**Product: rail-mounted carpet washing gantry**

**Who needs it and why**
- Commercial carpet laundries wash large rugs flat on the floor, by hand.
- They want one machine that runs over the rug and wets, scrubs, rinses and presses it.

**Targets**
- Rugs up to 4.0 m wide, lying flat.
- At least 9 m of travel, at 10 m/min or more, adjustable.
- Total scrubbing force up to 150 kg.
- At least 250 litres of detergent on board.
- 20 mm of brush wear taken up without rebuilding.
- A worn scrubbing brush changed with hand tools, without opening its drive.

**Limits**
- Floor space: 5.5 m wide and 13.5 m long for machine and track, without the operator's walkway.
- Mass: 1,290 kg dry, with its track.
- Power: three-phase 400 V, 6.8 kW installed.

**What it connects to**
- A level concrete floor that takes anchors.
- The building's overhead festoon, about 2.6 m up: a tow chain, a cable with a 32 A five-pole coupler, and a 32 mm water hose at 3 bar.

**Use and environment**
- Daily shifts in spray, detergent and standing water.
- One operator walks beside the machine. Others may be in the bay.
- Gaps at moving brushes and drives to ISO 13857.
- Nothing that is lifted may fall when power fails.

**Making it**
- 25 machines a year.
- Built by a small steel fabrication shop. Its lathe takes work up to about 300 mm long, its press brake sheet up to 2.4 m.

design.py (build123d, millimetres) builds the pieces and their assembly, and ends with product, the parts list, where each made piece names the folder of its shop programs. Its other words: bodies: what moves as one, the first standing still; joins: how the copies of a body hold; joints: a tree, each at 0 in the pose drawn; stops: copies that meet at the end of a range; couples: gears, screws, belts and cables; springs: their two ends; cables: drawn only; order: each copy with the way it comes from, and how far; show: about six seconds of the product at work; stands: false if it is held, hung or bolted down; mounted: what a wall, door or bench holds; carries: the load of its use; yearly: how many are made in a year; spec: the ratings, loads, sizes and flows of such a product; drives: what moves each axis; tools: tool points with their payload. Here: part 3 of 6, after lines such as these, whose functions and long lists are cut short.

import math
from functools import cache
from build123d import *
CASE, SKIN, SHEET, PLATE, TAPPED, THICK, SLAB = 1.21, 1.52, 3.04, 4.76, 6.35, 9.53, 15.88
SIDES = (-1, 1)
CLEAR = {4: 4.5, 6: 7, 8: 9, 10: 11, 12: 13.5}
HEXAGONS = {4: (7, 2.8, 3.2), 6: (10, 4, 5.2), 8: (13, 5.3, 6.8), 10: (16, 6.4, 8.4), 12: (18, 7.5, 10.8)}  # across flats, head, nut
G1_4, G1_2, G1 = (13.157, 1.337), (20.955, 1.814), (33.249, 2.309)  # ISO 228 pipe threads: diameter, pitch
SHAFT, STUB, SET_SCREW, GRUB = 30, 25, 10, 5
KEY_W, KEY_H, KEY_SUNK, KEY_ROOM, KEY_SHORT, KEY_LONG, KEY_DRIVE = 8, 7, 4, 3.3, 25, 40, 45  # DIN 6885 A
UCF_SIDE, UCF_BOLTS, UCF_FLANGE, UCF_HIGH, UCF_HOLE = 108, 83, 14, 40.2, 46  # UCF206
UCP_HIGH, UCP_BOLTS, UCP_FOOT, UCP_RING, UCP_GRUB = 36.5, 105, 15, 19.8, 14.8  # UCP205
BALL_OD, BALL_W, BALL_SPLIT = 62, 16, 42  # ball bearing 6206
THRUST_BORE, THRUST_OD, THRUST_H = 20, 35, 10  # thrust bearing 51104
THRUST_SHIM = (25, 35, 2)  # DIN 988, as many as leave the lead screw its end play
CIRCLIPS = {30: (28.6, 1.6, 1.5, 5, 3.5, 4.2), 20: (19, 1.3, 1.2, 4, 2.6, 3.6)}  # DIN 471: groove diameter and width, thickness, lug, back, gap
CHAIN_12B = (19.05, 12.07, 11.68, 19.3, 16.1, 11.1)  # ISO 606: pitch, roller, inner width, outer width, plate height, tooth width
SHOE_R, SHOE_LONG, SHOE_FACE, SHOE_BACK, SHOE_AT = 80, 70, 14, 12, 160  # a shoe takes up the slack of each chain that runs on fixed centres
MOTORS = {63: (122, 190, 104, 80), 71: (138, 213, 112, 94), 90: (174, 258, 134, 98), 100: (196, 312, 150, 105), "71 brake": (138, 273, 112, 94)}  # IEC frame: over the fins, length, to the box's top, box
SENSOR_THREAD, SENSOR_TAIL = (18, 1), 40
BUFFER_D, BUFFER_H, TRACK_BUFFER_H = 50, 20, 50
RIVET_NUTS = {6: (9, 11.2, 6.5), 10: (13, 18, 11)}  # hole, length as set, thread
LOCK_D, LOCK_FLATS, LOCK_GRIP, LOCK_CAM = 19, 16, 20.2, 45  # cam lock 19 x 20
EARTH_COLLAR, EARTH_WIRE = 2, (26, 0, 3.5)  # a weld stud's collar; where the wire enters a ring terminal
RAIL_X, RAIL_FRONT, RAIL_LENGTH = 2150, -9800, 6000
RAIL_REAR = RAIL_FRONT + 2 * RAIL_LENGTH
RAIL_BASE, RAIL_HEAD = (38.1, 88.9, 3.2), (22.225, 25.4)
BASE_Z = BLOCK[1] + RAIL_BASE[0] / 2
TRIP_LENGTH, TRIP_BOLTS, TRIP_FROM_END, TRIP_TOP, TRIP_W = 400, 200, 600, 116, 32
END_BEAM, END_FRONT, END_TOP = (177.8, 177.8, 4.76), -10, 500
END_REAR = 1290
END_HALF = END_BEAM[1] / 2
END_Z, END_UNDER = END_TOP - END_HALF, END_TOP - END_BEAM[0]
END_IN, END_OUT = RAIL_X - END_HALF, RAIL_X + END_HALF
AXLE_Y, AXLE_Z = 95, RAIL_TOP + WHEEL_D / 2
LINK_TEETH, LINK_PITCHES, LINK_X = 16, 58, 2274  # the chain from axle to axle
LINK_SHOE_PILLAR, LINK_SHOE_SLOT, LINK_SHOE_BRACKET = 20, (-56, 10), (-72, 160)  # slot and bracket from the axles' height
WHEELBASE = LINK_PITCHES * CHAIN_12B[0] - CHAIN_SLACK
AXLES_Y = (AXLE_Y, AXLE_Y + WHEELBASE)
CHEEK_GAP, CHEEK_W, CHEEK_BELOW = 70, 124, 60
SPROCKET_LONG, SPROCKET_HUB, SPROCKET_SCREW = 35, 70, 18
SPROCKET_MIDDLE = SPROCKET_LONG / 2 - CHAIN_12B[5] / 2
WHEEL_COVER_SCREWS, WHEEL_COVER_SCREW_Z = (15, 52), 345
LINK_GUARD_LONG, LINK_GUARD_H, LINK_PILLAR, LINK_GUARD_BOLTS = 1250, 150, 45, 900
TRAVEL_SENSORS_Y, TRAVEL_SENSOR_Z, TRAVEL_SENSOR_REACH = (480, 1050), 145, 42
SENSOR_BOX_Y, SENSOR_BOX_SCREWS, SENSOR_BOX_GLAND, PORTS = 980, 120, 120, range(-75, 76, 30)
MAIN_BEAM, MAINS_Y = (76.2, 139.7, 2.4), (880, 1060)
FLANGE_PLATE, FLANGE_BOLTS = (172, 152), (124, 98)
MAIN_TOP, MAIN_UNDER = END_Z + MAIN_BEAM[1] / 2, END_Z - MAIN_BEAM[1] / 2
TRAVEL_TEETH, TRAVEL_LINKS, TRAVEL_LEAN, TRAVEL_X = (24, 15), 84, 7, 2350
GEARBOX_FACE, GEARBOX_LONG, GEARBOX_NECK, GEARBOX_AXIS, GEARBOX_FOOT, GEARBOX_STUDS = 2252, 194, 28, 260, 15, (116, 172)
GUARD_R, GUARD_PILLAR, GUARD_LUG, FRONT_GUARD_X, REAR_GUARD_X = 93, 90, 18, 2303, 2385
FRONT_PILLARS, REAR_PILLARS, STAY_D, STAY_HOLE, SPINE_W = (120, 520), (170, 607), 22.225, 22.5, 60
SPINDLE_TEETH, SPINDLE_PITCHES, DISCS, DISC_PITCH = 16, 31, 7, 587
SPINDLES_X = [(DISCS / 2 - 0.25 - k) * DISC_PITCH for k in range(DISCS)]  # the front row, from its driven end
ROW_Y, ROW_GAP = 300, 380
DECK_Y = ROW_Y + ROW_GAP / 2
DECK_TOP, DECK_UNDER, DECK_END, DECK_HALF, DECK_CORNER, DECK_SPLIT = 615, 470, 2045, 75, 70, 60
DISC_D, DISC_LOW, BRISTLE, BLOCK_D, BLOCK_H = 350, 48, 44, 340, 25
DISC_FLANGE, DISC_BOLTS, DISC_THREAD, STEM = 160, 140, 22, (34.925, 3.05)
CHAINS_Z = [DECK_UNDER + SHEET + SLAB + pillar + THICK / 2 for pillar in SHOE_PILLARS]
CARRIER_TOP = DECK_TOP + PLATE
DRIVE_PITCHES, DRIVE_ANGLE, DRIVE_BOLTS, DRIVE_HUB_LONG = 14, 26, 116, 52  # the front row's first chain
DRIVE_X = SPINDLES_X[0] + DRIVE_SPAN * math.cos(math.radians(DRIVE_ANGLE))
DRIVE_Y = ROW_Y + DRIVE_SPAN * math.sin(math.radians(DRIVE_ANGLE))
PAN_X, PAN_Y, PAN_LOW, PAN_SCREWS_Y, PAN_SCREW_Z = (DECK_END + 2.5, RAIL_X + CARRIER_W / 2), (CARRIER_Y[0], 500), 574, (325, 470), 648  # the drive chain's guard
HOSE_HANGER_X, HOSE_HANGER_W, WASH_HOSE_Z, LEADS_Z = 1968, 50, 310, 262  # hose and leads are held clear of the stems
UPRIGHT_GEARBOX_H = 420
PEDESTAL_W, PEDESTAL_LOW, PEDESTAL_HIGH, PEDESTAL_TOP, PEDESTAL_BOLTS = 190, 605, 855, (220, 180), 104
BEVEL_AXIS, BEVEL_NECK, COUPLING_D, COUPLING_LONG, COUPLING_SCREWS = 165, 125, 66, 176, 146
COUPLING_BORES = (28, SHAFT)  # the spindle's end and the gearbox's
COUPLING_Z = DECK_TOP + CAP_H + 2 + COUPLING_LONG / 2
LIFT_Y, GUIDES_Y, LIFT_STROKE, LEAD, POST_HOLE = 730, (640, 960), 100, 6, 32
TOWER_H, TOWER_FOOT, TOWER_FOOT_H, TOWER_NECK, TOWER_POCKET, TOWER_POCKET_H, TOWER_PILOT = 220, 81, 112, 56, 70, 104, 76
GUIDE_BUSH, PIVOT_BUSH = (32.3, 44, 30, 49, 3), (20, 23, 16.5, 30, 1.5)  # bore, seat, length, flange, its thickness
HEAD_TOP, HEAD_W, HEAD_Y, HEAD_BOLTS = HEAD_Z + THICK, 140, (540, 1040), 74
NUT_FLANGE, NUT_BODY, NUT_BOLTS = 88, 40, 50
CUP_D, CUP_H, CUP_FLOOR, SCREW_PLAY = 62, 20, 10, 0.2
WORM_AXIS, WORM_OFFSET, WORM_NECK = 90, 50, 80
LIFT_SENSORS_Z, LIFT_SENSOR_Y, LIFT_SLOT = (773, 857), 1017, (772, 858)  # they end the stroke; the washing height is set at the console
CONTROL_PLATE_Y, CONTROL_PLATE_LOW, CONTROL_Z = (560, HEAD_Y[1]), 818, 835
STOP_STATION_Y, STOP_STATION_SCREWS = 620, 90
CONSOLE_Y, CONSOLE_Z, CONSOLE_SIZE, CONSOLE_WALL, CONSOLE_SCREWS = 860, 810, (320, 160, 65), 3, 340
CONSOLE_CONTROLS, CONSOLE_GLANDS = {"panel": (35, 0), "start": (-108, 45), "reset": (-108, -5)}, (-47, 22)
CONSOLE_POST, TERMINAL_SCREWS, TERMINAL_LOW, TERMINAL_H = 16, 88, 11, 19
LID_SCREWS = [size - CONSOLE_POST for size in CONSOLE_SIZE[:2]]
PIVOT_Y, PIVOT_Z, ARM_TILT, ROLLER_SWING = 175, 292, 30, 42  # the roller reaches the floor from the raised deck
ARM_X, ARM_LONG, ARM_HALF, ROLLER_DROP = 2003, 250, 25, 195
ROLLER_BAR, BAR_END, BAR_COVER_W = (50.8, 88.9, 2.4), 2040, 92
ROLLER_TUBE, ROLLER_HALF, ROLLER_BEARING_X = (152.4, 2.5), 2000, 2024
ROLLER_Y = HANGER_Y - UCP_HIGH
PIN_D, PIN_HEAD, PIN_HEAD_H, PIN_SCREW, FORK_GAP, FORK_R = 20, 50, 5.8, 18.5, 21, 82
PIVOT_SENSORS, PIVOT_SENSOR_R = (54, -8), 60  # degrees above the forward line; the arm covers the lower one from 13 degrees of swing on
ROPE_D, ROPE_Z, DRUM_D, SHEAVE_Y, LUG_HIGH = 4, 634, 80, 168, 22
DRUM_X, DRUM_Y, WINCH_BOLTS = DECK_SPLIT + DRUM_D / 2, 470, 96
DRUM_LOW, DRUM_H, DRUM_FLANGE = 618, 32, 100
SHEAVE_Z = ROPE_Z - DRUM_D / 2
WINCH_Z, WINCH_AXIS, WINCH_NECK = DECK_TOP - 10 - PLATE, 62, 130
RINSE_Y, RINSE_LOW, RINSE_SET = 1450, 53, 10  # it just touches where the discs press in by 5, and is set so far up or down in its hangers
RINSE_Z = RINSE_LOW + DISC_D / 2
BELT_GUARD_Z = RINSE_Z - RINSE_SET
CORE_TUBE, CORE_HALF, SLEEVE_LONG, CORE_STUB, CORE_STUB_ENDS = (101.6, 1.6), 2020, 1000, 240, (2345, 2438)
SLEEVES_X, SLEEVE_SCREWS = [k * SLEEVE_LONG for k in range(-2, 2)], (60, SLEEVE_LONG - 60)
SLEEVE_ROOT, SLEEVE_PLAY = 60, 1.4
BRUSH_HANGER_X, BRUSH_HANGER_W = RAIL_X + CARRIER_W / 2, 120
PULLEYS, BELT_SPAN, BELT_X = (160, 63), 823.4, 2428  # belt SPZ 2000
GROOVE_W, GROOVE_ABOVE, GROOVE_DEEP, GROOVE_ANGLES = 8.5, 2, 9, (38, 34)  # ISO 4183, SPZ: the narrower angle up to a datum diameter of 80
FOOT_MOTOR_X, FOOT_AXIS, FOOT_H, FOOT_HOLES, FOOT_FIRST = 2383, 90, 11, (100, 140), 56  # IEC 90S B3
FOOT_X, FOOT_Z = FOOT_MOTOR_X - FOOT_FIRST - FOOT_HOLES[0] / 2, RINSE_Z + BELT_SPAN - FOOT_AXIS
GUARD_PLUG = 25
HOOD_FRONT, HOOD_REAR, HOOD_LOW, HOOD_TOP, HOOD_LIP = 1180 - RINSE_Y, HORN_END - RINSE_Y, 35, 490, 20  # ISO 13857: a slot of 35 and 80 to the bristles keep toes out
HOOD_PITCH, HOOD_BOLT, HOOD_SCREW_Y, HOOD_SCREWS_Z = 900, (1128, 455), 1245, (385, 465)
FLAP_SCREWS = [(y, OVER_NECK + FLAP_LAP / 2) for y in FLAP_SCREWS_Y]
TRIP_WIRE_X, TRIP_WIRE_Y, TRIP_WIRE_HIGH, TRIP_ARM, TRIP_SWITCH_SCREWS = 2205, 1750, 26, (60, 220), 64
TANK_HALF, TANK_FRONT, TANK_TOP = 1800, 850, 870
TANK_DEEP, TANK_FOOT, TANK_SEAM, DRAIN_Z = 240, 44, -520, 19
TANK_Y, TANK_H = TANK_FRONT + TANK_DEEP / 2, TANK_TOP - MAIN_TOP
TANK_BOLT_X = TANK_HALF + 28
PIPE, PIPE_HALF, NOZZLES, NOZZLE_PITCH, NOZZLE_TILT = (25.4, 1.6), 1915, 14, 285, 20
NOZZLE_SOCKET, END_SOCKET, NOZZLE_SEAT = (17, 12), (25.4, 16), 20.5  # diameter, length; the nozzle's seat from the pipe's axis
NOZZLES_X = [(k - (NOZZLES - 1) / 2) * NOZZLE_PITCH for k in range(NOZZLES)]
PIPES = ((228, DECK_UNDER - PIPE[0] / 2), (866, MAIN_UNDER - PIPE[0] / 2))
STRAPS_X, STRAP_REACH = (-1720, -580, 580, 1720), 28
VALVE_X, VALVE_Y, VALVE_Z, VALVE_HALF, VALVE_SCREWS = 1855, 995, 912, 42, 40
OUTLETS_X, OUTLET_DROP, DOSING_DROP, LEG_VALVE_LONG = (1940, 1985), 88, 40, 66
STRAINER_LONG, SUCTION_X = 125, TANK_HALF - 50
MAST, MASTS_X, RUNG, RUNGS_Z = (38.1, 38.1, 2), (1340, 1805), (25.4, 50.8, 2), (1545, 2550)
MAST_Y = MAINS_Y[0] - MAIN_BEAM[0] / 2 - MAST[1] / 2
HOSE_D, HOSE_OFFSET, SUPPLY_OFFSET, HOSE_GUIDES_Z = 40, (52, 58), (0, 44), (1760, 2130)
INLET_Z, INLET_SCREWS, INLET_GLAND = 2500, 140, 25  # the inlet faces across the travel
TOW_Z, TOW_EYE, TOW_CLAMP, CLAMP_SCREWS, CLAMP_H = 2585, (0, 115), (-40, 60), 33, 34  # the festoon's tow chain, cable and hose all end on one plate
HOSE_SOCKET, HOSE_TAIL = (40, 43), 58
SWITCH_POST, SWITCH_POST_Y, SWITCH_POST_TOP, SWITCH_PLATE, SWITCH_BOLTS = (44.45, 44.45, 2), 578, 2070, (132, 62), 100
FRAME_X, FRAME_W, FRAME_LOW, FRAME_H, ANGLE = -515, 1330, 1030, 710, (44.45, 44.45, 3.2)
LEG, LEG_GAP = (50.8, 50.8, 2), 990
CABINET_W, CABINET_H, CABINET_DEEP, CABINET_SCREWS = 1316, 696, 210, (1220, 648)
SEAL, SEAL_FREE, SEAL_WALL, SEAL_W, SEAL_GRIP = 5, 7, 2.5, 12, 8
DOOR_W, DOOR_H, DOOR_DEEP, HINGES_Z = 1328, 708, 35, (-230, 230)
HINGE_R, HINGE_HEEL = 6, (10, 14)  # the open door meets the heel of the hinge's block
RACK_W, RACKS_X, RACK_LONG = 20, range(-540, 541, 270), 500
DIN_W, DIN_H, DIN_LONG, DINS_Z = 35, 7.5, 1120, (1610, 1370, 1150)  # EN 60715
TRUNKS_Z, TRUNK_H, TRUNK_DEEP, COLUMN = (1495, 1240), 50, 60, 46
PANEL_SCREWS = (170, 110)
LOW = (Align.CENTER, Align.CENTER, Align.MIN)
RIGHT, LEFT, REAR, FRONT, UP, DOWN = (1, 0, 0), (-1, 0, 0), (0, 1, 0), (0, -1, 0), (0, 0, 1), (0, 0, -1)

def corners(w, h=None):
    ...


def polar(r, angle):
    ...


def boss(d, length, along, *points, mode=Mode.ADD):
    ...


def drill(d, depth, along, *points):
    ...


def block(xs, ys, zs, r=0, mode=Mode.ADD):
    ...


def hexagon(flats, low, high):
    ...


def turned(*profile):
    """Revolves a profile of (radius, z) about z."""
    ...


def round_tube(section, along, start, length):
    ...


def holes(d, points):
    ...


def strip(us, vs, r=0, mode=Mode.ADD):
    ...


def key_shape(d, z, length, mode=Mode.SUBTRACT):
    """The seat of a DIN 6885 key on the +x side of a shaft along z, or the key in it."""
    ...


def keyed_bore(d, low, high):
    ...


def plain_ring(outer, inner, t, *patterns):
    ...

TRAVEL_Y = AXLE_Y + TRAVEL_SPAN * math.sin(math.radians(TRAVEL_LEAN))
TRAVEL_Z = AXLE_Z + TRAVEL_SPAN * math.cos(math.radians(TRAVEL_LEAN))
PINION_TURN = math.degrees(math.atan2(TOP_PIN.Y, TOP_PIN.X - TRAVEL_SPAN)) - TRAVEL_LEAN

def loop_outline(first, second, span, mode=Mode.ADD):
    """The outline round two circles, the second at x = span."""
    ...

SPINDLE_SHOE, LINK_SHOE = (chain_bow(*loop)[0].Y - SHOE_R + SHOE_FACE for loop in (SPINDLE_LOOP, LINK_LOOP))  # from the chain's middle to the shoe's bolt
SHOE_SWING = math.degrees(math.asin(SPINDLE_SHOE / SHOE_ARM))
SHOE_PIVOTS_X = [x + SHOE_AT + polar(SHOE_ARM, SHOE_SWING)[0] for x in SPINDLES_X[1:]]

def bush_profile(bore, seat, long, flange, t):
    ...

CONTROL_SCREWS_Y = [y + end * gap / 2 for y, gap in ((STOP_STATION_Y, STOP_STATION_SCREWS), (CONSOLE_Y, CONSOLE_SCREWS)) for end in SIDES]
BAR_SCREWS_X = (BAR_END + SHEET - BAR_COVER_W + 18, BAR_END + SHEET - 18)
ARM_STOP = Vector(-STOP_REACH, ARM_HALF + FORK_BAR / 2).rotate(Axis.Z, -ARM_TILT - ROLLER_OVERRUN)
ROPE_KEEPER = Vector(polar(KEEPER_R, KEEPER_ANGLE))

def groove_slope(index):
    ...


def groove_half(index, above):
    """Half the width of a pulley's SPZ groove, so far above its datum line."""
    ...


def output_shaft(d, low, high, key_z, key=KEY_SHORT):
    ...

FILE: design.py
@cache
def make_travel_output():
    return output_shaft(SHAFT, -120, TRAVEL_X + 8 - GEARBOX_FACE, TRAVEL_X - SPROCKET_MIDDLE - GEARBOX_FACE)


def make_front_row_gearbox():
    top = UPRIGHT_GEARBOX_H
    with BuildPart() as case:  # helical, with a long bearing neck
        turned((0, -3), (55, -3), (55, 0), (100, 0), (100, 16), (58, 24), (66, 262), (98, 285), (102, 300), (102, top - 16), (108, top - 16), (108, top), (0, top))
        boss(80, 112, (-0.8, -0.6, 0), (0, 0, 348))  # oil cover
        drill(SHAFT + 0.1, 263, UP, (0, 0, -3))
        drill(SPROCKET_HUB + 10, 21, UP, (0, 0, -3))
        drill(10, 16, UP, *[(u, v, 0) for u, v in corners(DRIVE_BOLTS)])
    return case.part


def make_front_row_output():
    low = CHAINS_Z[1] - CHAIN_12B[5] / 2 - CARRIER_TOP
    return output_shaft(SHAFT, low, 260, low + DRIVE_HUB_LONG / 2, KEY_DRIVE)


def make_rear_row_gearbox():
    with BuildPart() as case:  # bevel-helical, standing on its flange
        block((-85, 85), (-80, 80), (0, 18), 3)
        boss(110, 50, UP, (0, 0, -3))
        block((-92, 92), (-72, 72), (44, 244), 24)
        boss(190, 168, REAR, (0, -84, 144))
        boss(84, 196, REAR, (0, -98, 144))
        boss(14, 180, REAR, *[(polar(78, a)[0], -90, 144 + polar(78, a)[1]) for a in range(0, 360, 60)])
        block((-62, 62), (-56, 56), (236, 278), 8)
        boss(170, BEVEL_NECK, RIGHT, (0, 0, BEVEL_AXIS))
        drill(SHAFT + 0.1, 203, UP, (0, 0, -3))
        drill(10, 18, UP, *[(u, v, 0) for u, v in corners(PEDESTAL_BOLTS)])
    return case.part


def make_rear_row_output():
    low = COUPLING_Z + COUPLING_LONG / 2 - DRIVE_HUB_LONG - PEDESTAL_HIGH - THICK
    return output_shaft(SHAFT, low, 200, low + DRIVE_HUB_LONG / 2, KEY_DRIVE)


def make_jaw_coupling():
    r, half = COUPLING_D / 2, COUPLING_LONG / 2
    with BuildPart() as coupling:
        upper = [(r, half - 55), (r - 2, half - 55), (r - 2, half - 35), (r, half - 35), (r, half), (0, half)]
        turned(*[(u, -z) for u, z in upper[::-1]], *upper)
        keyed_bore(COUPLING_BORES[0], -half, 0)
        keyed_bore(COUPLING_BORES[1], 0, half)
        drill(6, r, FRONT, *[(0, 0, end * COUPLING_SCREWS / 2) for end in SIDES])
    return coupling.part


@cache
def make_lift_gearbox():
    with BuildPart() as case:  # worm box of size 50, on its output flange
        boss(130, 14, UP, (0, 0, 0))
        boss(70, 50, UP, (0, 0, -3))
        block((-60, 84), (-60, 60), (WORM_AXIS - 44, WORM_AXIS + 44), 10)
        boss(100, 8, UP, (0, 0, WORM_AXIS + 44))
        boss(60, 2 * WORM_NECK - 10, FRONT, (WORM_OFFSET, WORM_NECK, WORM_AXIS))
        boss(112, 10, FRONT, (WORM_OFFSET, WORM_NECK, WORM_AXIS))
        drill(40.1, WORM_AXIS + 49, UP, (0, 0, -3))
        drill(8, 14, UP, *[(u, v, 0) for u, v in corners(HEAD_BOLTS)])
    return case.part


@cache
def make_lift_output():
    with BuildPart() as sleeve:
        boss(40, 92, UP, (0, 0, WORM_AXIS - 46))
        keyed_bore(STUB, WORM_AXIS - 46, WORM_AXIS + 46)
    return sleeve.part


@cache
def make_lift_encoder():
    with BuildPart() as encoder:  # on the motor's fan end, with an M12 plug
        turned((0, 0), (29, 0), (29, 24), (27, 26), (0, 26))
        boss(14, SENSOR_TAIL, UP, (0, 0, 0))
    return encoder.part


SCREW_Z = END_TOP + CUP_FLOOR + THRUST_SHIM[2] + THRUST_H


@cache
def make_lift_screw():
    shoulder = HEAD_TOP + WORM_AXIS - 46 - SCREW_PLAY - SCREW_Z
    with BuildPart() as screw:  # Tr30x6, with its ends machined
        turned((0, -9), (THRUST_BORE / 2, -9), (THRUST_BORE / 2, 0), (15, 0), (15, shoulder), (STUB / 2, shoulder), (STUB / 2, shoulder + 79), (STUB / 2 - 1, shoulder + 80), (0, shoulder + 80))
        key_shape(STUB, shoulder + 40, KEY_LONG, Mode.ADD)
    return screw.part


@cache
def make_lift_nut():
    with BuildPart() as nut:
        turned((15.05, -14), (NUT_FLANGE / 2, -14), (NUT_FLANGE / 2, 0), (NUT_BODY / 2, 0), (NUT_BODY / 2, 36), (15.05, 36))
        drill(8, 14, DOWN, *[(u, v, 0) for u, v in corners(NUT_BOLTS)])
    return nut.part


def make_winch_gearbox():
    with BuildPart() as case:  # worm box with a helical first stage, hanging from its face
        block((-68, 68), (-68, 98), (-108, 0), 8)
        boss(104, WINCH_NECK - 60, RIGHT, (60, WORM_OFFSET, -WINCH_AXIS))
        drill(STUB + 0.1, 95, DOWN, (0, 0, 0))
        drill(8, 18, DOWN, *[(u, v, 0) for u, v in corners(WINCH_BOLTS)])
    return case.part


def make_winch_output():
    return output_shaft(STUB, -95, DRUM_LOW + DRUM_H - WINCH_Z, ROPE_Z - WINCH_Z)


def make_v_belt():
    half = groove_half(0, -6)
    seats = [d / 2 - (GROOVE_W / 2 - half) / groove_slope(index) for index, d in enumerate(PULLEYS)]
    with BuildPart() as belt:
        with BuildSketch(Plane.XY.offset(-half)):  # the wedge as its inscribed rectangle
            loop_outline(PULLEYS[0] / 2 + GROOVE_ABOVE, PULLEYS[1] / 2 + GROOVE_ABOVE, BELT_SPAN)
            loop_outline(*seats, BELT_SPAN, Mode.SUBTRACT)
        extrude(amount=2 * half)
    return belt.part


# Bought bearings and brushes


@cache
def make_flange_unit():
    with BuildPart() as housing:
        with BuildSketch():
            RectangleRounded(UCF_SIDE, UCF_SIDE, 12)
            holes(12, corners(UCF_BOLTS))
        extrude(amount=UCF_FLANGE)
        turned((0, UCF_FLANGE), (40, UCF_FLANGE), (37, 31), (0, 31))
        boss(6, 46, REAR, (0, 0, 23))  # grease nipple
        drill(68, 5, UP, (0, 0, 0))
        drill(56, 3.5, DOWN, (0, 0, 31))
        drill(39.8, 31, UP, (0, 0, 0))
    return housing.part


@cache
def make_flange_unit_ring():
    with BuildPart() as ring:
        round_tube((39.7, (39.7 - SHAFT) / 2), DOWN, (0, 0, UCF_HIGH), 38.1)
        drill(6, SHAFT, FRONT, (0, 0, UCF_HIGH - GRUB))  # one of its two grub screws
    return ring.part


@cache
def make_pillow_block():
    with BuildPart() as housing:  # the shaft is its z axis, and the foot faces +x
        block((UCP_HIGH - UCP_FOOT, UCP_HIGH), (-70, 70), (-19, 19), 3)
        block((0, UCP_HIGH - 5), (-34.5, 34.5), (-11.5, 11.5))
        boss(69, 23, UP, (0, 0, -11.5))
        boss(6, 42, LEFT, (0, 0, 0))  # grease nipple
        drill(33.8, 40, UP, (0, 0, -20))
        drill(48, 3, DOWN, (0, 0, 11.5), (0, 0, -8.5))
        drill(13, UCP_FOOT, LEFT, *[(UCP_HIGH, end * UCP_BOLTS / 2, 0) for end in SIDES])
    return housing.part


@cache
def make_pillow_block_ring():
    with BuildPart() as ring:
        round_tube((33.7, (33.7 - STUB) / 2), DOWN, (0, 0, UCP_RING), 34.1)
        drill(6, STUB, LEFT, (0, 0, UCP_GRUB))  # one of its two grub screws
    return ring.part


@cache
def make_top_bearing_outer():
    return plain_ring(BALL_OD, BALL_SPLIT + 0.1, BALL_W)


@cache
def make_top_bearing_inner():
    return plain_ring(BALL_SPLIT, SHAFT, BALL_W)


@cache
def make_thrust_housing_washer():
    return plain_ring(THRUST_OD, THRUST_BORE + 1, THRUST_H - 3)


@cache
def make_thrust_shaft_washer():
    return plain_ring(THRUST_OD - 0.4, THRUST_BORE, 3)


@cache
def make_pivot_bush():
    with BuildPart() as bush:
        turned(*bush_profile(*PIVOT_BUSH))
    return bush.part


@cache
def make_splash_ring():
    with BuildPart() as ring:
        turned((SHAFT / 2 - 0.4, 0), (30, 0), (30, 2), (20, 4), (20, 8), (SHAFT / 2 - 0.4, 8))
    return ring.part


@cache
def make_brush_block():
    r = BLOCK_D / 2
    with BuildPart() as back:
        turned((63.5, -BLOCK_H), (r, -BLOCK_H), (r, -4), (r - 4, 0), (r - 16, 0), (r - 20, -4), (88, -4), (84, 0), (45, 0), (45, -18), (63.5, -18))
        drill(8, DISC_THREAD, DOWN, *[(*polar(DISC_BOLTS / 2, a), 0) for a in range(0, 360, 90)])
    return back.part


@cache
def make_brush_bristles():
    root, tip = -BLOCK_H, -BLOCK_H - BRISTLE
    with BuildPart() as tufts:  # four rings of tufts
        gaps = [point for r in (153, 130, 107) for point in ((r + 2, tip), (r - 2, root - 8), (r - 2, tip))]
        turned((85, root), (BLOCK_D / 2 - 5, root), (DISC_D / 2, tip), *gaps, (85, tip))
    return tufts.part


@cache
def make_brush_sleeve():
    root = SLEEVE_ROOT / math.cos(math.radians(6))
    with BuildPart() as sleeve:
        with BuildSketch(Plane.YZ):
            Polygon(*[polar(r, row + a) for row in range(0, 360, 20) for r, a in ((root, -4), (DISC_D / 2, -5), (DISC_D / 2, 5), (root, 4))], align=None)
            holes(CORE_TUBE[0] + SLEEVE_PLAY, [(0, 0)])
        extrude(amount=SLEEVE_LONG)
        drill(5.5, SLEEVE_ROOT, UP, *[(x, 0, 0) for x in SLEEVE_SCREWS])
    return sleeve.part


# Fasteners


def shank(d, length):
    turned((0, -length), (d / 2 - 0.6, -length), (d / 2, 0.6 - length), (d / 2, 0), (0, 0))


@cache
def make_bolt(d, length):
    with BuildPart() as bolt:
        hexagon(HEXAGONS[d][0], 0, HEXAGONS[d][1])
        shank(d, length)
    return bolt.part


def socket(flats, top, depth):
    with BuildSketch(Plane.XY.offset(top)) as section:
        RegularPolygon(flats / 2, 6, major_radius=False)
    extrude(section.sketch, amount=-depth, mode=Mode.SUBTRACT)


@cache
def make_cap_screw(d, length):
    with BuildPart() as screw:
        Cylinder(HEXAGONS[d][0] / 2, d, align=LOW)
        shank(d, length)
        socket({4: 3, 6: 5, 8: 6}[d], d, 0.55 * d)
    return screw.part

@cache
def make_button_screw(length=10):
    with BuildPart() as screw:
        turned((0, 0), (5.25, 0), (5.25, 0.5), (4.75, 1.3), (3.7, 2.4), (2.1, 3.3), (0, 3.3))
        shank(6, length)
        socket(4, 3.3, 2.3)
    return screw.part


@cache
def make_tapping_screw():
    with BuildPart() as screw:
        turned((0, -16), (0.5, -16), (2.4, -12.2), (2.4, 0), (4.55, 0), (4.55, 2.3), (3.05, 4), (0, 4))
        for across in (((-2.4, 2.4), (-0.5, 0.5)), ((-0.5, 0.5), (-2.4, 2.4))):
            block(*across, (1.8, 4), mode=Mode.SUBTRACT)
    return screw.part


@cache
def make_set_screw(length=SET_SCREW):
    with BuildPart() as screw:
        shank(6, length)
        socket(3, 0, min(3.5, length / 2))
    return screw.part


@cache
def make_stud(d, length):
    with BuildPart() as stud:
        shank(d, length)
    return stud.part


@cache
def make_nut(d):
    with BuildPart() as nut:
        hexagon(HEXAGONS[d][0], 0, HEXAGONS[d][2])
        drill(d, HEXAGONS[d][2], UP, (0, 0, 0))
    return nut.part


@cache
def make_washer(bore, outer, t):
    return plain_ring(outer, bore, t)


@cache
def make_key(length):
    with BuildPart() as key:  # drawn on a shaft of 30, about that shaft's axis
        key_shape(SHAFT, 0, length, Mode.ADD)
    return key.part


@cache
def make_circlip(d):
    floor, _, t, lug, back, gap = CIRCLIPS[d]
    inner, across = floor / 2, gap / 2 + 2
    with BuildPart() as ring:
        with BuildSketch() as flat:
            with Locations((0, 0.2 * back)):
                Circle(inner + 0.8 * back)
            with Locations((-across, -0.6 * inner), (across, -0.6 * inner)):
                Rectangle(4, inner + lug, align=(Align.CENTER, Align.MAX))
            Circle(inner + lug, mode=Mode.INTERSECT)
            Circle(inner, mode=Mode.SUBTRACT)
            Rectangle(gap, inner + 2 * lug, align=(Align.CENTER, Align.MAX), mode=Mode.SUBTRACT)
            fillet(flat.vertices(), 0.15 * back)
            holes(2, [(side * across, -math.sqrt((inner + lug - 2) ** 2 - across**2)) for side in SIDES])
        extrude(amount=t)
    return ring.part


@cache
def make_guard_pillar(length):
    with BuildPart() as pillar:
        hexagon(13, 0, length)
        shank(8, 14)
        drill(8, 20, DOWN, (0, 0, length))
    return pillar.part


def make_guard_plug():
    r = GUARD_PLUG / 2
    with BuildPart() as plug:  # a tachometer reaches the brush's shaft here
        turned((0, -4), (r - 0.5, -4), (r + 0.35, -SKIN), (r + 0.35, 0), (r + 3, 0), (r + 3, 3), (6, 5), (6, 20), (0, 20))
    return plug.part


@cache
def make_eye_bolt():
    with BuildPart() as eye:  # DIN 580 M12
        boss(30, 10, UP, (0, 0, 0))
        with Locations(Plane((0, 0, 26), z_dir=RIGHT)):
            Torus(21, 6)
        split(bisect_by=Plane.XY)
        shank(12, 20)
    return eye.part


@cache
def make_buffer(high):
    with BuildPart() as buffer:
        turned((0, 0), (BUFFER_D / 2, 0), (BUFFER_D / 2, high - 3), (BUFFER_D / 2 - 3, high), (0, high))
        shank(10, 28)
    return buffer.part


@cache
def make_rivet_nut(d=6):
    hole, long, thread = RIVET_NUTS[d]
    with BuildPart() as nut:  # without its flush head and the collar that setting folds behind the wall
        round_tube((hole, (hole - d) / 2), DOWN, (0, 0, 0), long)
        drill(d + 1.2, long - thread, DOWN, (0, 0, 0))
    return nut.part


@cache
def make_thin_nut(d, flats, high):
    with BuildPart() as nut:
        hexagon(flats, 0, high)
        drill(d, high, UP, (0, 0, 0))
    return nut.part


@cache
def make_earth_stud():
    with BuildPart() as stud:
        turned((0, 0), (6.5, 0), (6.5, EARTH_COLLAR), (3, EARTH_COLLAR), (3, 11.4), (2.4, 12), (0, 12))
    return stud.part


@cache
def make_ring_terminal():
    with BuildPart() as lug:
        boss(12, 1, UP, (0, 0, 0))
        block((0, 16), (-3, 3), (0, 1))
        boss(6.7, 13.5, LEFT, EARTH_WIRE)
        drill(6.4, 1, UP, (0, 0, 0))
    return lug.part


# Bought water fittings


@cache
def make_weld_socket(size, thread):
    with BuildPart() as fitting:
        round_tube((size[0], (size[0] - thread[0]) / 2), DOWN, (0, 0, 0), size[1])
    return fitting.part


@cache
def make_nozzle():
    with BuildPart() as nozzle:
        boss(G1_4[0], 10, DOWN, (0, 0, 0))
        hexagon(15, 0, 8)
        boss(11, 8, UP, (0, 0, 8))
        drill(7, 22, UP, (0, 0, -10))
        drill(2, 16, UP, (0, 0, 0))
        block((-6, 6), (-1.2, 1.2), (13.5, 16), mode=Mode.SUBTRACT)
    return nozzle.part


@cache
def make_pipe_strap():
    r = PIPE[0] / 2
    with BuildPart() as strap:
        with BuildSketch(Plane.YZ):
            Circle(r + 2)
            strip((0, r + 2), (0, r))
            strip((r, STRAP_REACH + 10), (r - 2, r))
            holes(2 * r, [(0, 0)])
            strip((-r - 2, r), (0, r + 2), mode=Mode.SUBTRACT)
        extrude(amount=10, both=True)
        drill(CLEAR[6], 2, DOWN, (0, STRAP_REACH, r))
    return strap.part


@cache
def make_pipe_plug():
    with BuildPart() as plug:
        boss(G1_2[0], 12, DOWN, (0, 0, 0))
        boss(25, 4, UP, (0, 0, 0))
        socket(10, 4, 8)
    return plug.part


@cache
def make_hose_elbow():
    reach = OUTLETS_X[0] - PIPE_HALF
    with BuildPart() as elbow:  # the tail points to +x
        boss(G1_2[0], 12, DOWN, (0, 0, 0))
        block((-12, 12), (-12, 12), (0, reach + 12), 2)
        boss(19, 50, RIGHT, (0, 0, reach))
        drill(15, reach + 20, UP, (0, 0, -12))
        drill(14, 50, RIGHT, (0, 0, reach))
    return elbow.part


def make_water_valve():
    with BuildPart() as valve:
        boss(46, 2 * VALVE_HALF, RIGHT, (-VALVE_HALF, 0, 0))
        block((-30, 30), (-30, 30), (TANK_TOP - VALVE_Z, 28), 4)
        block((-19, 19), (-19, 40), (26, 66), 3)  # coil and plug
        drill(25, 2 * VALVE_HALF, RIGHT, (-VALVE_HALF, 0, 0))
        for side in SIDES:
            drill(G1[0], 18, (-side, 0, 0), (side * VALVE_HALF, 0, 0))
            drill(6, 15, UP, (side * VALVE_SCREWS / 2, 0, TANK_TOP - VALVE_Z))
    return valve.part


def make_strainer():
    with BuildPart() as strainer:
        boss(G1[0], 15, DOWN, (0, 0, 0))
        hexagon(41, 0, 14)
        boss(40, 80, UP, (0, 0, 0))
        hexagon(41, 70, 84)
        boss(32, STRAINER_LONG, UP, (0, 0, 0))
        boss(30, 34, (0, 1, -0.6), (0, 0, 50))  # sieve
        drill(25, STRAINER_LONG + 15, UP, (0, 0, -15))
    return strainer.part


def make_water_manifold():
    outlets = [x - VALVE_X - VALVE_HALF for x in OUTLETS_X]
    with BuildPart() as manifold:
        boss(G1[0], 15, LEFT, (0, 0, 0))
        block((0, outlets[1] + 17), (-18, 18), (-18, 18), 3)
        block((outlets[0] - 20, outlets[1] + 20), (-19, 19), (-52, 19), 3)
        boss(19, OUTLET_DROP, DOWN, *[(x, 0, 0) for x in outlets])
        boss(8, 36, FRONT, (outlets[1], 0, -DOSING_DROP))  # detergent enters the washing leg behind its valve
        drill(25, outlets[1] + 25, RIGHT, (-15, 0, 0))
        drill(14, OUTLET_DROP, DOWN, *[(x, 0, 0) for x in outlets])
        drill(4, 36, FRONT, (outlets[1], 0, -DOSING_DROP))
    return manifold.part


@cache
def make_leg_valve():
    with BuildPart() as valve:
        hexagon(27, 0, 8)
        block((-18, 18), (-18, 18), (8, 48), 3)  # coil and plug
        boss(14, LEG_VALVE_LONG, UP, (0, 0, 0))
    return valve.part


def make_hose_tail():
    with BuildPart() as fitting:
        boss(G1[0], 15, DOWN, (0, 0, 0))
        hexagon(41, 0, 12)
        boss(32, HOSE_TAIL, UP, (0, 0, 0))
        drill(25, HOSE_TAIL + 15, UP, (0, 0, -15))
    return fitting.part


def make_dosing_pump():
    with BuildPart() as pump:
        block((-36, 36), (-34, 34), (0, 70), 5)
        boss(52, 14, UP, (0, 0, 70))
        boss(8, 100, RIGHT, (-50, 0, VALVE_Z - TANK_TOP))
        boss(14, 12, FRONT, (22, -34, 20))
        drill(6, 15, UP, *[(side * VALVE_SCREWS / 2, 0, 0) for side in SIDES])
    return pump.part


# Bought switchgear


@cache
def make_proximity_switch(nose):
    with BuildPart() as switch:  # its lock nut seats on z = 0
        boss(SENSOR_THREAD[0], nose + SENSOR_TAIL - 10, UP, (0, 0, -nose))
        hexagon(24, 0, 4)
        boss(12, SENSOR_TAIL, UP, (0, 0, 0))
    return switch.part


def make_overtravel_switch():
    with BuildPart() as switch:
        block((-62, 62), (-21, 21), (0, 5))
        block((-40, 40), (-21, 21), (3, 46), 2)
        boss(22, 34, FRONT, (-22, 0, 28))
        boss(12, 80, (-1, 0, 0.5), (-22, -28, 28))  # roller lever
        boss(30, 14, FRONT, (-94, -21, 64))
        boss(18, 16, REAR, (22, 21, 24))
        drill(CLEAR[6], 5, UP, *[(side * SWITCH_BOLTS / 2, 0, 0) for side in SIDES])
    return switch.part


def make_trip_wire_switch():
    with BuildPart() as switch:  # it opens when its wire is pulled or goes slack
        block((-45, 30), (-20, 20), (0, 46), 3)
        block((-12, 12), (-TRIP_SWITCH_SCREWS / 2 - 9, TRIP_SWITCH_SCREWS / 2 + 9), (0, 4))
        boss(10, 70, LEFT, (0, 0, TRIP_WIRE_HIGH))
        boss(18, 36, FRONT, (-28, 0, 16))
        boss(20, 54, UP, (10, 0, 0))  # reset knob
        drill(CLEAR[6], 4, UP, *[(0, end * TRIP_SWITCH_SCREWS / 2, 0) for end in SIDES])
    return switch.part


@cache
def make_stop_station():
    with BuildPart() as box:
        block((-34, 34), (-34, 34), (0, 53), 3)
        block((-10, 10), (-STOP_STATION_SCREWS / 2 - 9, STOP_STATION_SCREWS / 2 + 9), (0, 4))
        boss(20, 20, LEFT, (-34, 0, 16))
        drill(CLEAR[6], 4, UP, *[(0, end * STOP_STATION_SCREWS / 2, 0) for end in SIDES])
    return box.part


def mushroom():
    turned((0, 0), (14.75, 0), (14.75, 11), (9, 11), (9, 20), (20, 20), (20, 32), (14, 39), (0, 39))


@cache
def make_stop_mushroom():
    with BuildPart() as head:
        mushroom()
    return head.part


def make_stop_button():
    with BuildPart() as button:
        mushroom()
        boss(22, 14, DOWN, (0, 0, 0))
    return button.part


@cache
def make_push_button():
    with BuildPart() as button:
        turned((0, -14), (11, -14), (11, 0), (14.75, 0), (14.75, 11), (12, 11), (12, 13), (0, 13))
    return button.part


def make_isolator_handle():
    with BuildPart() as handle:
        block((-32, 32), (-32, 32), (0, 6), 2)
        boss(44, 14, UP, (0, 0, 0))
        block((-6, 6), (-24, 24), (10, 34), 3)
        boss(22, 14, DOWN, (0, 0, 0))
    return handle.part


def contact_block(wide, deep):
    with BuildPart() as contacts:
        boss(29, 8, UP, (0, 0, 0))
        block((-wide / 2, wide / 2), (-wide / 2, wide / 2), (8, deep), 2)
        drill(22, 15, UP, (0, 0, 0))
    return contacts.part


@cache
def make_contact_block():
    return contact_block(36, 46)


def make_isolator_body():
    return contact_block(58, 60)


def make_touch_panel():
    with BuildPart() as panel:
        block((-105, 105), (-75, 75), (0, 32), 4)
        block((-78, 78), (-45, 45), (31, 32), mode=Mode.SUBTRACT)
        boss(16, 14, DOWN, (0, 0, 0))
        drill(6, 16, UP, *[(u, v, 0) for u, v in corners(*PANEL_SCREWS)])
    return panel.part


LID_POSTS = [(u, v, CONSOLE_SIZE[2]) for u, v in corners(*LID_SCREWS)]
TERMINAL_POSTS = [(end * TERMINAL_SCREWS / 2, CONSOLE_GLANDS[0], TERMINAL_LOW) for end in SIDES]


def make_console_box():
    (wide, high, deep), wall, ears = CONSOLE_SIZE, CONSOLE_WALL, CONTROL_Z - CONSOLE_Z
    with BuildPart() as box:
        with BuildSketch():
            RectangleRounded(wide, high, 8)
        extrude(amount=deep)
        block((-CONSOLE_SCREWS / 2 - 9, CONSOLE_SCREWS / 2 + 9), (ears - 15, ears + 15), (0, 4))
        with BuildSketch(Plane.XY.offset(wall)):
            RectangleRounded(wide - 2 * wall, high - 2 * wall, 5)
            holes(CONSOLE_POST, corners(*LID_SCREWS))
        extrude(amount=deep, mode=Mode.SUBTRACT)
        drill(4, 14, DOWN, *LID_POSTS)
        boss(12, TERMINAL_LOW, DOWN, *TERMINAL_POSTS)
        drill(4, 8, DOWN, *TERMINAL_POSTS)
        drill(20.4, wide, RIGHT, (-wide / 2, *CONSOLE_GLANDS))
        drill(CLEAR[6], 4, UP, *[(end * CONSOLE_SCREWS / 2, ears, 0) for end in SIDES])
    return box.part


def make_console_lid():
    wide, high, _ = CONSOLE_SIZE
    with BuildPart() as lid:
        with BuildSketch():
            RectangleRounded(wide, high, 8)
            holes(22.4, CONSOLE_CONTROLS.values())
            holes(CLEAR[4], corners(*LID_SCREWS))
            holes(CLEAR[6], [Vector(CONSOLE_CONTROLS["panel"]) + Vector(corner) for corner in corners(*PANEL_SCREWS)])
        extrude(amount=CONSOLE_WALL)
    return lid.part


def make_console_terminals():
    with BuildPart() as terminals:
        block((-50, 50), (-10, 10), (0, TERMINAL_H), 1)
        drill(5, 4, DOWN, *[(x, 0, TERMINAL_H) for x in range(-35, 36, 7)])
        drill(CLEAR[4], TERMINAL_H, UP, *[(end * TERMINAL_SCREWS / 2, 0, 0) for end in SIDES])
    return terminals.part


@cache
def make_sensor_box():
    with BuildPart() as box:
        block((-30, 30), (15 - SENSOR_BOX_GLAND, SENSOR_BOX_GLAND - 15), (0, 30), 3)
        boss(14, 100, RIGHT, *[(-50, y, 16) for y in PORTS])  # M12 plugs
        boss(18, 2 * SENSOR_BOX_GLAND, REAR, (0, -SENSOR_BOX_GLAND, 16))
        for end in SIDES:
            drill(CLEAR[6], 30, UP, (0, end * SENSOR_BOX_SCREWS / 2, 0))
            drill(13, 26, UP, (0, end * SENSOR_BOX_SCREWS / 2, 4))
    return box.part


@cache
def make_cable_gland():
    with BuildPart() as gland:
        turned((0, -9), (10, -9), (10, 0), (12, 0), (12, 22), (8, 27), (0, 27))
        hexagon(25, 0, 6)
        hexagon(25, 8, 18)
        drill(13.2, 36, UP, (0, 0, -9))
    return gland.part


@cache
def make_din_rail():
    half = [(1, 12.5), (DIN_H, 12.5), (DIN_H, DIN_W / 2), (DIN_H - 1, DIN_W / 2), (DIN_H - 1, 13.5), (0, 13.5)]
    with BuildPart() as rail:
        with BuildSketch(Plane.YZ):
            Polygon(*half, *[(y, -z) for y, z in half[::-1]], align=None)
        extrude(amount=DIN_LONG / 2, both=True)
        drill(CLEAR[6], 1, REAR, *[(x, 0, 0) for x in RACKS_X])
    return rail.part


@cache
def make_wiring_trunk():
    with BuildPart() as trunk:
        block((-DIN_LONG / 2, DIN_LONG / 2), (0, TRUNK_DEEP), (-TRUNK_H / 2, TRUNK_H / 2))
        block((-DIN_LONG / 2, DIN_LONG / 2), (2, TRUNK_DEEP), (2 - TRUNK_H / 2, TRUNK_H / 2 - 2), mode=Mode.SUBTRACT)
        with Locations((0, TRUNK_DEEP / 2 + 12, 0)):
            with GridLocations(COLUMN / 2, 1, 45, 1):
                Box(12, TRUNK_DEEP, TRUNK_H, mode=Mode.SUBTRACT)
        drill(CLEAR[6], 2, REAR, *[(x, 0, 0) for x in RACKS_X])
    return trunk.part


@cache
def make_din_device(wide, high, deep, poles):
    """Switchgear that clips on a 35 mm rail: two shoulders with their terminal screws, and a raised front."""
    shoulder = DIN_H + max(0.7 * deep, 48)
    with BuildPart() as device:
        with BuildSketch(Plane.YZ):
            strip((DIN_H - 3, shoulder), (-high / 2, high / 2))
            strip((DIN_H, DIN_H + deep), (-0.27 * high, 0.27 * high), 2)
            strip((DIN_H - 1, DIN_H), (-DIN_W / 2, DIN_W / 2), mode=Mode.SUBTRACT)
            strip((0, DIN_H), (0.7 - DIN_W / 2, DIN_W / 2 - 0.7), mode=Mode.SUBTRACT)
        extrude(amount=wide / 2, both=True)
        with Locations(*[((k - (poles - 1) / 2) * wide / poles, shoulder, end * 0.39 * high) for k in range(poles) for end in SIDES]):
            Box(5, 6, 5, mode=Mode.SUBTRACT)
    return device.part


def make_door_seal():
    inner = 2 * (SEAL_W - SEAL_WALL)
    with BuildPart() as seal:  # drawn free; the door squeezes it by 29%
        with BuildSketch(Plane.XZ.offset(SEAL_GRIP)):
            RectangleRounded(CABINET_W + 2 * SEAL_WALL, CABINET_H + 2 * SEAL_WALL, SEAL_WALL)
            Rectangle(CABINET_W - inner, CABINET_H - inner, mode=Mode.SUBTRACT)
        extrude(amount=-SEAL_GRIP - SEAL_FREE)
        with BuildSketch(Plane.XZ):
            Rectangle(CABINET_W, CABINET_H)
            Rectangle(CABINET_W - 2 * CASE, CABINET_H - 2 * CASE, mode=Mode.SUBTRACT)
        extrude(amount=SEAL_GRIP, mode=Mode.SUBTRACT)
    return seal.part


@cache
def make_hinge_pin_half():
    with BuildPart() as half:
        boss(2 * HINGE_R - 1, 40, DOWN, (0, 0, 0))
        boss(8, 26, UP, (0, 0, 0))
        block(((CABINET_W - DOOR_W) / 2 - HINGE_R, HINGE_HEEL[0]), (-24, -HINGE_HEEL[1]), (-40, 0))
        block((-4, 4), (-HINGE_HEEL[1], 0), (-40, 0))
    return half.part


@cache
def make_hinge_socket_half():
    with BuildPart() as half:
        boss(2 * HINGE_R, 40, UP, (0, 0, 0))
        block((-HINGE_R, 3 - HINGE_R), (2, 22), (0, 40))
        drill(8.1, 28, UP, (0, 0, 0))
    return half.part


@cache
def make_lock_barrel():
    with BuildPart() as barrel:
        boss(LOCK_D, 20, DOWN, (0, 0, 0))
        Box(LOCK_D, LOCK_FLATS, 40, mode=Mode.INTERSECT)
        turned((0, 0), (11.5, 0), (11.5, 1.5), (10.5, 2.5), (0, 2.5))
        drill(13.1, 22.5, UP, (0, 0, -20))
    return barrel.part


@cache
def make_lock_plug():
    with BuildPart() as plug:  # locked, its cam points to +x
        boss(13, LOCK_GRIP + 2.5, UP, (0, 0, -LOCK_GRIP))
        with BuildSketch(Plane.YZ.offset(-8)):  # the cam's ramps draw the door onto its seal
            with Locations((0, -LOCK_GRIP)):
                Polygon((3, 0), (-3, 0), (-17, -5), (-17, -6), (17, -6), (17, -5), align=None)
        extrude(amount=LOCK_CAM + 8)
        hexagon(8, -LOCK_GRIP - 9.5, -LOCK_GRIP)
        block((-4, 4), (-4, 4), (0, 12))  # the handle's square
    return plug.part


@cache
def make_lock_handle():
    with BuildPart() as handle:
        turned((0, 2.5), (6, 2.5), (11, 5), (11, 34), (0, 34))
        block((-38, 38), (-6, 6), (20, 33), 3)
        block((-4, 4), (-4, 4), (0, 12), mode=Mode.SUBTRACT)
        block((-1.15, 1.15), (-3.9, 3.9), (18, 34), mode=Mode.SUBTRACT)
    return handle.part


def make_cable_clamp():
    with BuildPart() as clamp:  # its two halves as one
        block((-25, 25), (-15, 15), (0, CLAMP_H), 2)
        drill(18, 30, REAR, (0, -15, CLAMP_H / 2))
        drill(CLEAR[6], CLAMP_H, UP, *[(side * CLAMP_SCREWS / 2, 0, 0) for side in SIDES])
    return clamp.part


def make_mains_inlet():
    with BuildPart() as inlet:  # IEC 60309, 32 A, five poles; the festoon's coupler goes on here
        block((-45, 45), (-38, 38), (0, 60), 5)
        block((-INLET_SCREWS / 2 - 8, INLET_SCREWS / 2 + 8), (-12, 12), (0, 6))
        boss(63.4, 108, UP, (6, 0, 0))
        drill(55.3, 46, DOWN, (6, 0, 108))
        boss(6, 44, UP, *[Vector(6, 0, 62) + Vector(polar(15.15, a)) for a in range(0, 360, 72)])
        boss(22, 16, LEFT, (-45, 0, INLET_GLAND))
        drill(CLEAR[6], 6, UP, *[(end * INLET_SCREWS / 2, 0, 0) for end in SIDES])
    return inlet.part


@cache
def make_cable_bush(bore, hole, t):
    """Pushed into its hole, which squeezes the shank."""
    shank, lip = hole / 2 + 0.35, hole / 2 + 1.5
    with BuildPart() as bush:
        turned((bore / 2, -2), (hole / 2 - 0.5, -2), (shank, 0), (shank, t), (lip, t), (lip, t + 2), (bore / 2, t + 2))
    return bush.part


@cache
def make_tube_plug(w, h, wall):
    """Its ribbed shank is driven into the tube's end"""
    with BuildPart() as plug:
        with BuildSketch():
            RectangleRounded(w, h, 2 * wall)
        extrude(amount=4)
        with BuildSketch():
            RectangleRounded(w - 2 * wall + 0.08, h - 2 * wall + 0.08, wall + 1)
            RectangleRounded(w - 2 * wall - 5, h - 2 * wall - 5, 1, mode=Mode.SUBTRACT)
        extrude(amount=-16)
    return plug.part


@cache
def make_edge_liner(w, h, r, deep):
    """Lines a window that cables pass, which squeezes its shank"""
    with BuildPart() as liner:
        for grown, long in ((1.5, 2), (0.3, -deep)):
            with BuildSketch():
                RectangleRounded(w + 2 * grown, h + 2 * grown, r + grown)
                RectangleRounded(w - 4, h - 4, r, mode=Mode.SUBTRACT)
            extrude(amount=long)
    return liner.part


def make_grommet(bore, hole, t):
    lip = hole / 2 + 1.5
    with BuildPart() as grommet:
        turned((bore / 2, -2), (lip, -2), (lip, 0), (hole / 2, 0), (hole / 2, t), (lip, t), (lip, t + 2), (bore / 2, t + 2))
    return grommet.part


# Places


def at(point, z=UP, x=None):
    """A place whose z axis points along z; its x axis points up, or to the right."""
    return Location(Plane(point, x_dir=x or (RIGHT if z[2] else UP), z_dir=z))


def sideways(side, x, y, z, turn=0):
    """A place on one side of the machine, facing outward and turned about +x."""
    return Pos(side * x, y, z) * Rot(turn, 0, 0) * at((0, 0, 0), (side, 0, 0))


def inward(side, x, y, z, turn=0):
    return sideways(-side, -x, y, z, turn)


def above(z):
    return Pos(0, 0, z)


def on_shaft(z, d=SHAFT, length=SET_SCREW):
    """Where a hub's set screw bears on its shaft."""
    return at((0, -d / 2 - length, z), FRONT)


RAIL_ENDS = [Pos(side * RAIL_X, y, 0) * Rot(0, 0, turn) for y, turn in ((RAIL_FRONT, 0), (RAIL_REAR, 180)) for side in SIDES]
TRIP_X = RAIL_X + RAIL_BASE[1] / 2
TRIPS = [Pos(TRIP_X, y, BASE_Z) for y in (RAIL_FRONT + TRIP_FROM_END, RAIL_REAR - TRIP_FROM_END)]
TRIP_SEATS = [trip * at((0, end * TRIP_BOLTS / 2, 0), RIGHT) for trip in TRIPS for end in SIDES]
TRUCKS = [Pos(side * RAIL_X, 0, 0) for side in SIDES]
AXLES = [sideways(side, RAIL_X, y, AXLE_Z) for side in SIDES for y in AXLES_Y]
CHEEKS = [truck * sideways(face, CHEEK_GAP / 2, y, AXLE_Z) for truck in TRUCKS for face in SIDES for y in AXLES_Y]
LINK_SPROCKETS = [inward(side, LINK_X, y, AXLE_Z) for side in SIDES for y in AXLES_Y]
LINK_GUARDS = [sideways(side, END_OUT + THICK, AXLE_Y + WHEELBASE / 2, AXLE_Z) for side in SIDES]
LINK_PILLARS = [guard * Pos(0, end * LINK_GUARD_BOLTS / 2, 0) for guard in LINK_GUARDS for end in SIDES]
LINK_SHOE_SEATS = [sideways(side, END_OUT + THICK + CASE, AXLE_Y + SHOE_AT, AXLE_Z - LINK_SHOE) for side in SIDES]
LINK_SHOE_CLAMPS = [seat * at((0, 0, -THICK - CASE), DOWN) for seat in LINK_SHOE_SEATS]
AXLE_SPROCKETS = [inward(side, TRAVEL_X, AXLE_Y, AXLE_Z) for side in SIDES]
MOTOR_SPROCKETS = [inward(side, TRAVEL_X, TRAVEL_Y, TRAVEL_Z, PINION_TURN) for side in SIDES]
TRAVEL_GEARBOXES = [sideways(side, GEARBOX_FACE, TRAVEL_Y, TRAVEL_Z) for side in SIDES]
TRAVEL_MOTORS = [box * above(-GEARBOX_LONG - GEARBOX_NECK) for box in TRAVEL_GEARBOXES]
JACKS = [truck * Pos(u, TRAVEL_Y + v, 0) for truck in TRUCKS for u, v in corners(*GEARBOX_STUDS)]
TRAVEL_SWITCHES = [Pos(TRIP_X + TRIP_W / 2, y, TRAVEL_SENSOR_Z) for y in TRAVEL_SENSORS_Y]
CONTROL_X = RAIL_X + HEAD_W / 2 + TAPPED
STOP_STATIONS = [sideways(side, CONTROL_X, STOP_STATION_Y, CONTROL_Z) for side in SIDES]
CONSOLE = at((CONTROL_X, CONSOLE_Y, CONSOLE_Z), RIGHT, REAR)
CONSOLE_ENDS = [CONSOLE * sideways(end, CONSOLE_SIZE[0] / 2, *CONSOLE_GLANDS) for end in SIDES]
CONTROL_SEATS = [sideways(side, CONTROL_X, y, CONTROL_Z) for side, count in zip(SIDES, (2, 4)) for y in CONTROL_SCREWS_Y[:count]]
SENSOR_BOXES = [sideways(side, END_OUT, SENSOR_BOX_Y, END_Z) for side in SIDES]
TRUCK_ENDS = [truck * Pos(0, y, 0) * Rot(0, 0, turn) for truck in TRUCKS for y, turn in ((0, 0), (END_FRONT + END_REAR, 180))]
COVER_SEATS = [truck * sideways(face, END_HALF, y, WHEEL_COVER_SCREW_Z) for truck in TRUCKS for face in SIDES for front in WHEEL_COVER_SCREWS for y in (front, END_FRONT + END_REAR - front)]
BOX_SEATS = [box * Pos(0, end * SENSOR_BOX_SCREWS / 2, 0) for box in SENSOR_BOXES for end in SIDES]
BEAM_PADS = [inward(side, END_IN, y, END_Z) for side in SIDES for y in MAINS_Y]
BEAM_BOLTS = [pad * Pos(u, v, SLAB + THICK) for pad in BEAM_PADS for v, u in corners(*FLANGE_BOLTS)]
CHAIN_GUARDS = [sideways(side, FRONT_GUARD_X, AXLE_Y, AXLE_Z, -TRAVEL_LEAN) for side in SIDES]
BELT_GUARD = sideways(1, REAR_GUARD_X, RINSE_Y, BELT_GUARD_Z)
PILLARS = [guard * Pos(x, 0, 0) for guard in CHAIN_GUARDS for x in FRONT_PILLARS] + [BELT_GUARD * Pos(x, 0, 0) for x in REAR_PILLARS]

ROWS = [Pos(0, ROW_Y, 0), Pos(0, ROW_Y + ROW_GAP, 0) * Rot(0, 0, 180)]
SPINDLES = [row * Pos(x, 0, 0) for row in ROWS for x in SPINDLES_X]
DRIVEN_SPINDLE, CHAINED_SPINDLES = SPINDLES[DISCS], SPINDLES[:DISCS] + SPINDLES[DISCS + 1 :]
SLACK_SIDES = (1, -1)  # the rows turn against each other: the front one's slack runs lie toward its web, the rear one's toward its covers
SHOE_ARMS = [row * Pos(x, 0, DECK_UNDER + SHEET) * Rot(0, 0, -slack * SHOE_SWING) for row, slack in zip(ROWS, SLACK_SIDES) for x in SHOE_PIVOTS_X]
SHOES = [row * Pos(x + SHOE_AT, slack * SPINDLE_SHOE, CHAINS_Z[k % 2] - THICK / 2) * Rot(0, 0, 90 - 90 * slack) for row, slack in zip(ROWS, SLACK_SIDES) for k, x in enumerate(SPINDLES_X[1:])]
SHOES += [seat * above(LINK_SHOE_PILLAR) * Rot(0, 0, 90) for seat in LINK_SHOE_SEATS]
HOSE_HANGERS = [at((side * HOSE_HANGER_X, DECK_Y + end * (ROW_GAP / 2 - DECK_HALF), DECK_UNDER), (0, -end, 0)) for end in SIDES for side in SIDES]
PAN = Pos(PAN_X[1], sum(PAN_Y) / 2, PAN_LOW)
PAN_SEATS = [sideways(1, PAN_X[1], y, PAN_SCREW_Z) for y in PAN_SCREWS_Y]
FRONT_DRIVE = Pos(DRIVE_X, DRIVE_Y, 0)
FRONT_MOTOR = FRONT_DRIVE * at((0, 0, CARRIER_TOP + UPRIGHT_GEARBOX_H), DOWN, REAR)
PEDESTAL = Pos(-SPINDLES_X[0], ROW_Y + ROW_GAP, PEDESTAL_HIGH)
REAR_MOTOR = PEDESTAL * at((BEVEL_NECK, 0, THICK + BEVEL_AXIS), LEFT)
GUIDES = [truck * Pos(0, y, 0) for truck in TRUCKS for y in GUIDES_Y]
TOWERS = [guide * above(CARRIER_TOP) for guide in GUIDES]
BUSHES = [[tower * at((0, 0, z), way) for z, way in ((TOWER_POCKET_H, DOWN), (TOWER_H, UP)) for tower in pair] for pair in (TOWERS[:2], TOWERS[2:])]
LIFTS = [truck * Pos(0, LIFT_Y, 0) for truck in TRUCKS]
LIFT_MOTORS = [lift * at((WORM_OFFSET, WORM_NECK, HEAD_TOP + WORM_AXIS), FRONT) for lift in LIFTS]
LIFT_ENCODERS = [motor * at((0, 0, -MOTORS[71][1]), DOWN) for motor in LIFT_MOTORS]
LIFT_SWITCHES = [truck * at((0, LIFT_SENSOR_Y, z), REAR) for truck in TRUCKS for z in LIFT_SENSORS_Z]
EYE = Pos(RAIL_X + 18 - HEAD_W / 2, GUIDES_Y[1], HEAD_TOP)

PIVOT = Pos(0, PIVOT_Y, PIVOT_Z)
ARMS = PIVOT * Rot(-ARM_TILT, 0, 0)
BAR = ARMS * Pos(0, -ARM_LONG, 0)
BAR_SEATS = [BAR * Pos(side * x, 0, ROLLER_BAR[1] / 2) for side in SIDES for x in BAR_SCREWS_X]
LUG = BAR * Pos(DECK_SPLIT, 0, ROLLER_BAR[1] / 2)
ROLLER = ARMS * Pos(0, ROLLER_Y, -ROLLER_DROP)
PILLOW_BLOCKS = [ROLLER * at((side * ROLLER_BEARING_X, 0, 0), (side, 0, 0), REAR) for side in SIDES]
PILLOW_FEET = [place * at((UCP_HIGH - UCP_FOOT, end * UCP_BOLTS / 2, 0), LEFT) for place in PILLOW_BLOCKS for end in SIDES]
SHEAVE = Pos(DECK_SPLIT, SHEAVE_Y, SHEAVE_Z)
FORK_OUT = FORK_GAP / 2 + TAPPED
PINS = [*[PIVOT * inward(side, ARM_X + FORK_OUT, 0, 0) for side in SIDES], SHEAVE * inward(1, FORK_OUT, 0, 0)]
FORK_BARS = [*[PIVOT * inward(side, ARM_X + FORK_OUT, ARM_STOP.X, ARM_STOP.Y) for side in SIDES], SHEAVE * inward(1, FORK_OUT, ROPE_KEEPER.X, ROPE_KEEPER.Y)]
ROLLER_SWITCHES = [PIVOT * inward(side, ARM_X - FORK_OUT, *polar(PIVOT_SENSOR_R, 180 - PIVOT_SENSORS[k])) for side, k in ((1, 0), (1, 1), (-1, 0))]
WINCH = Pos(DRUM_X, DRUM_Y, WINCH_Z)
WINCH_MOTOR = WINCH * at((WINCH_NECK, WORM_OFFSET, -WINCH_AXIS), LEFT, FRONT)

RINSER = Pos(0, RINSE_Y, RINSE_Z)
RINSER_BEARINGS = [sideways(side, BRUSH_HANGER_X + THICK, RINSE_Y, RINSE_Z) for side in SIDES]
RINSER_STUBS = [sideways(side, x, RINSE_Y, RINSE_Z) for side, x in zip(SIDES, CORE_STUB_ENDS)]
RINSER_PULLEYS = [inward(1, BELT_X, RINSE_Y, RINSE_Z + z) for z in (0, BELT_SPAN)]
RINSER_MOTOR = sideways(1, FOOT_MOTOR_X, RINSE_Y, RINSE_Z + BELT_SPAN)
FEET = [Pos(FOOT_X + u, RINSE_Y + v, 0) for u, v in corners(*FOOT_HOLES)]
SLEEVES = [RINSER * Pos(x, 0, -SLEEVE_PLAY / 2) for x in SLEEVES_X]
HOOD = Pos(0, RINSE_Y, 0)

HOOD_SEATS = [sideways(side, END_OUT, HOOD_SCREW_Y, z) for side in SIDES for z in HOOD_SCREWS_Z]
FLAP_SEATS = [HOOD * sideways(side, END_OUT + SHEET, y, z) for side in SIDES for y, z in FLAP_SCREWS]
TRIP_EYE, TRIP_SWITCH = (Pos(side * TRIP_WIRE_X, TRIP_WIRE_Y, HOOD_TOP + SHEET) for side in SIDES)

TANK = Pos(0, TANK_Y, TANK_TOP - TANK_H / 2)
TANK_SEATS = [Pos(side * TANK_BOLT_X, y, MAIN_TOP) for y in MAINS_Y for side in SIDES]
DRAINS = [sideways(side, TANK_HALF + SKIN + END_SOCKET[1], TANK_Y, MAIN_TOP + DRAIN_Z) for side in SIDES]
VALVE = Pos(VALVE_X, VALVE_Y, VALVE_Z)
LEG_VALVES = [at((x, VALVE_Y + 19, VALVE_Z - 18), REAR) for x in OUTLETS_X]
SPRAYS = [Pos(0, *pipe) * Rot(way * NOZZLE_TILT, 0, 0) for pipe, way in zip(PIPES, SIDES)]
JETS = [spray * at((x, 0, -NOZZLE_SEAT), DOWN) for spray in SPRAYS for x in NOZZLES_X]
ELBOWS = [at((PIPE_HALF, *pipe), RIGHT, tail) for pipe, tail in zip(PIPES, (DOWN, REAR))]
STRAPS = [Pos(x, *pipe) for pipe in PIPES for x in STRAPS_X]
POST = Pos(-RAIL_X, SWITCH_POST_Y, 0)
LEGS_X = [FRAME_X + side * LEG_GAP / 2 for side in SIDES]
SUPPLY, HOSE = ((MASTS_X[0] + u, MAST_Y + v) for u, v in (SUPPLY_OFFSET, HOSE_OFFSET))
MAINS_INLET = at((MASTS_X[0] - MAST[0] / 2, MAST_Y, INLET_Z), LEFT)
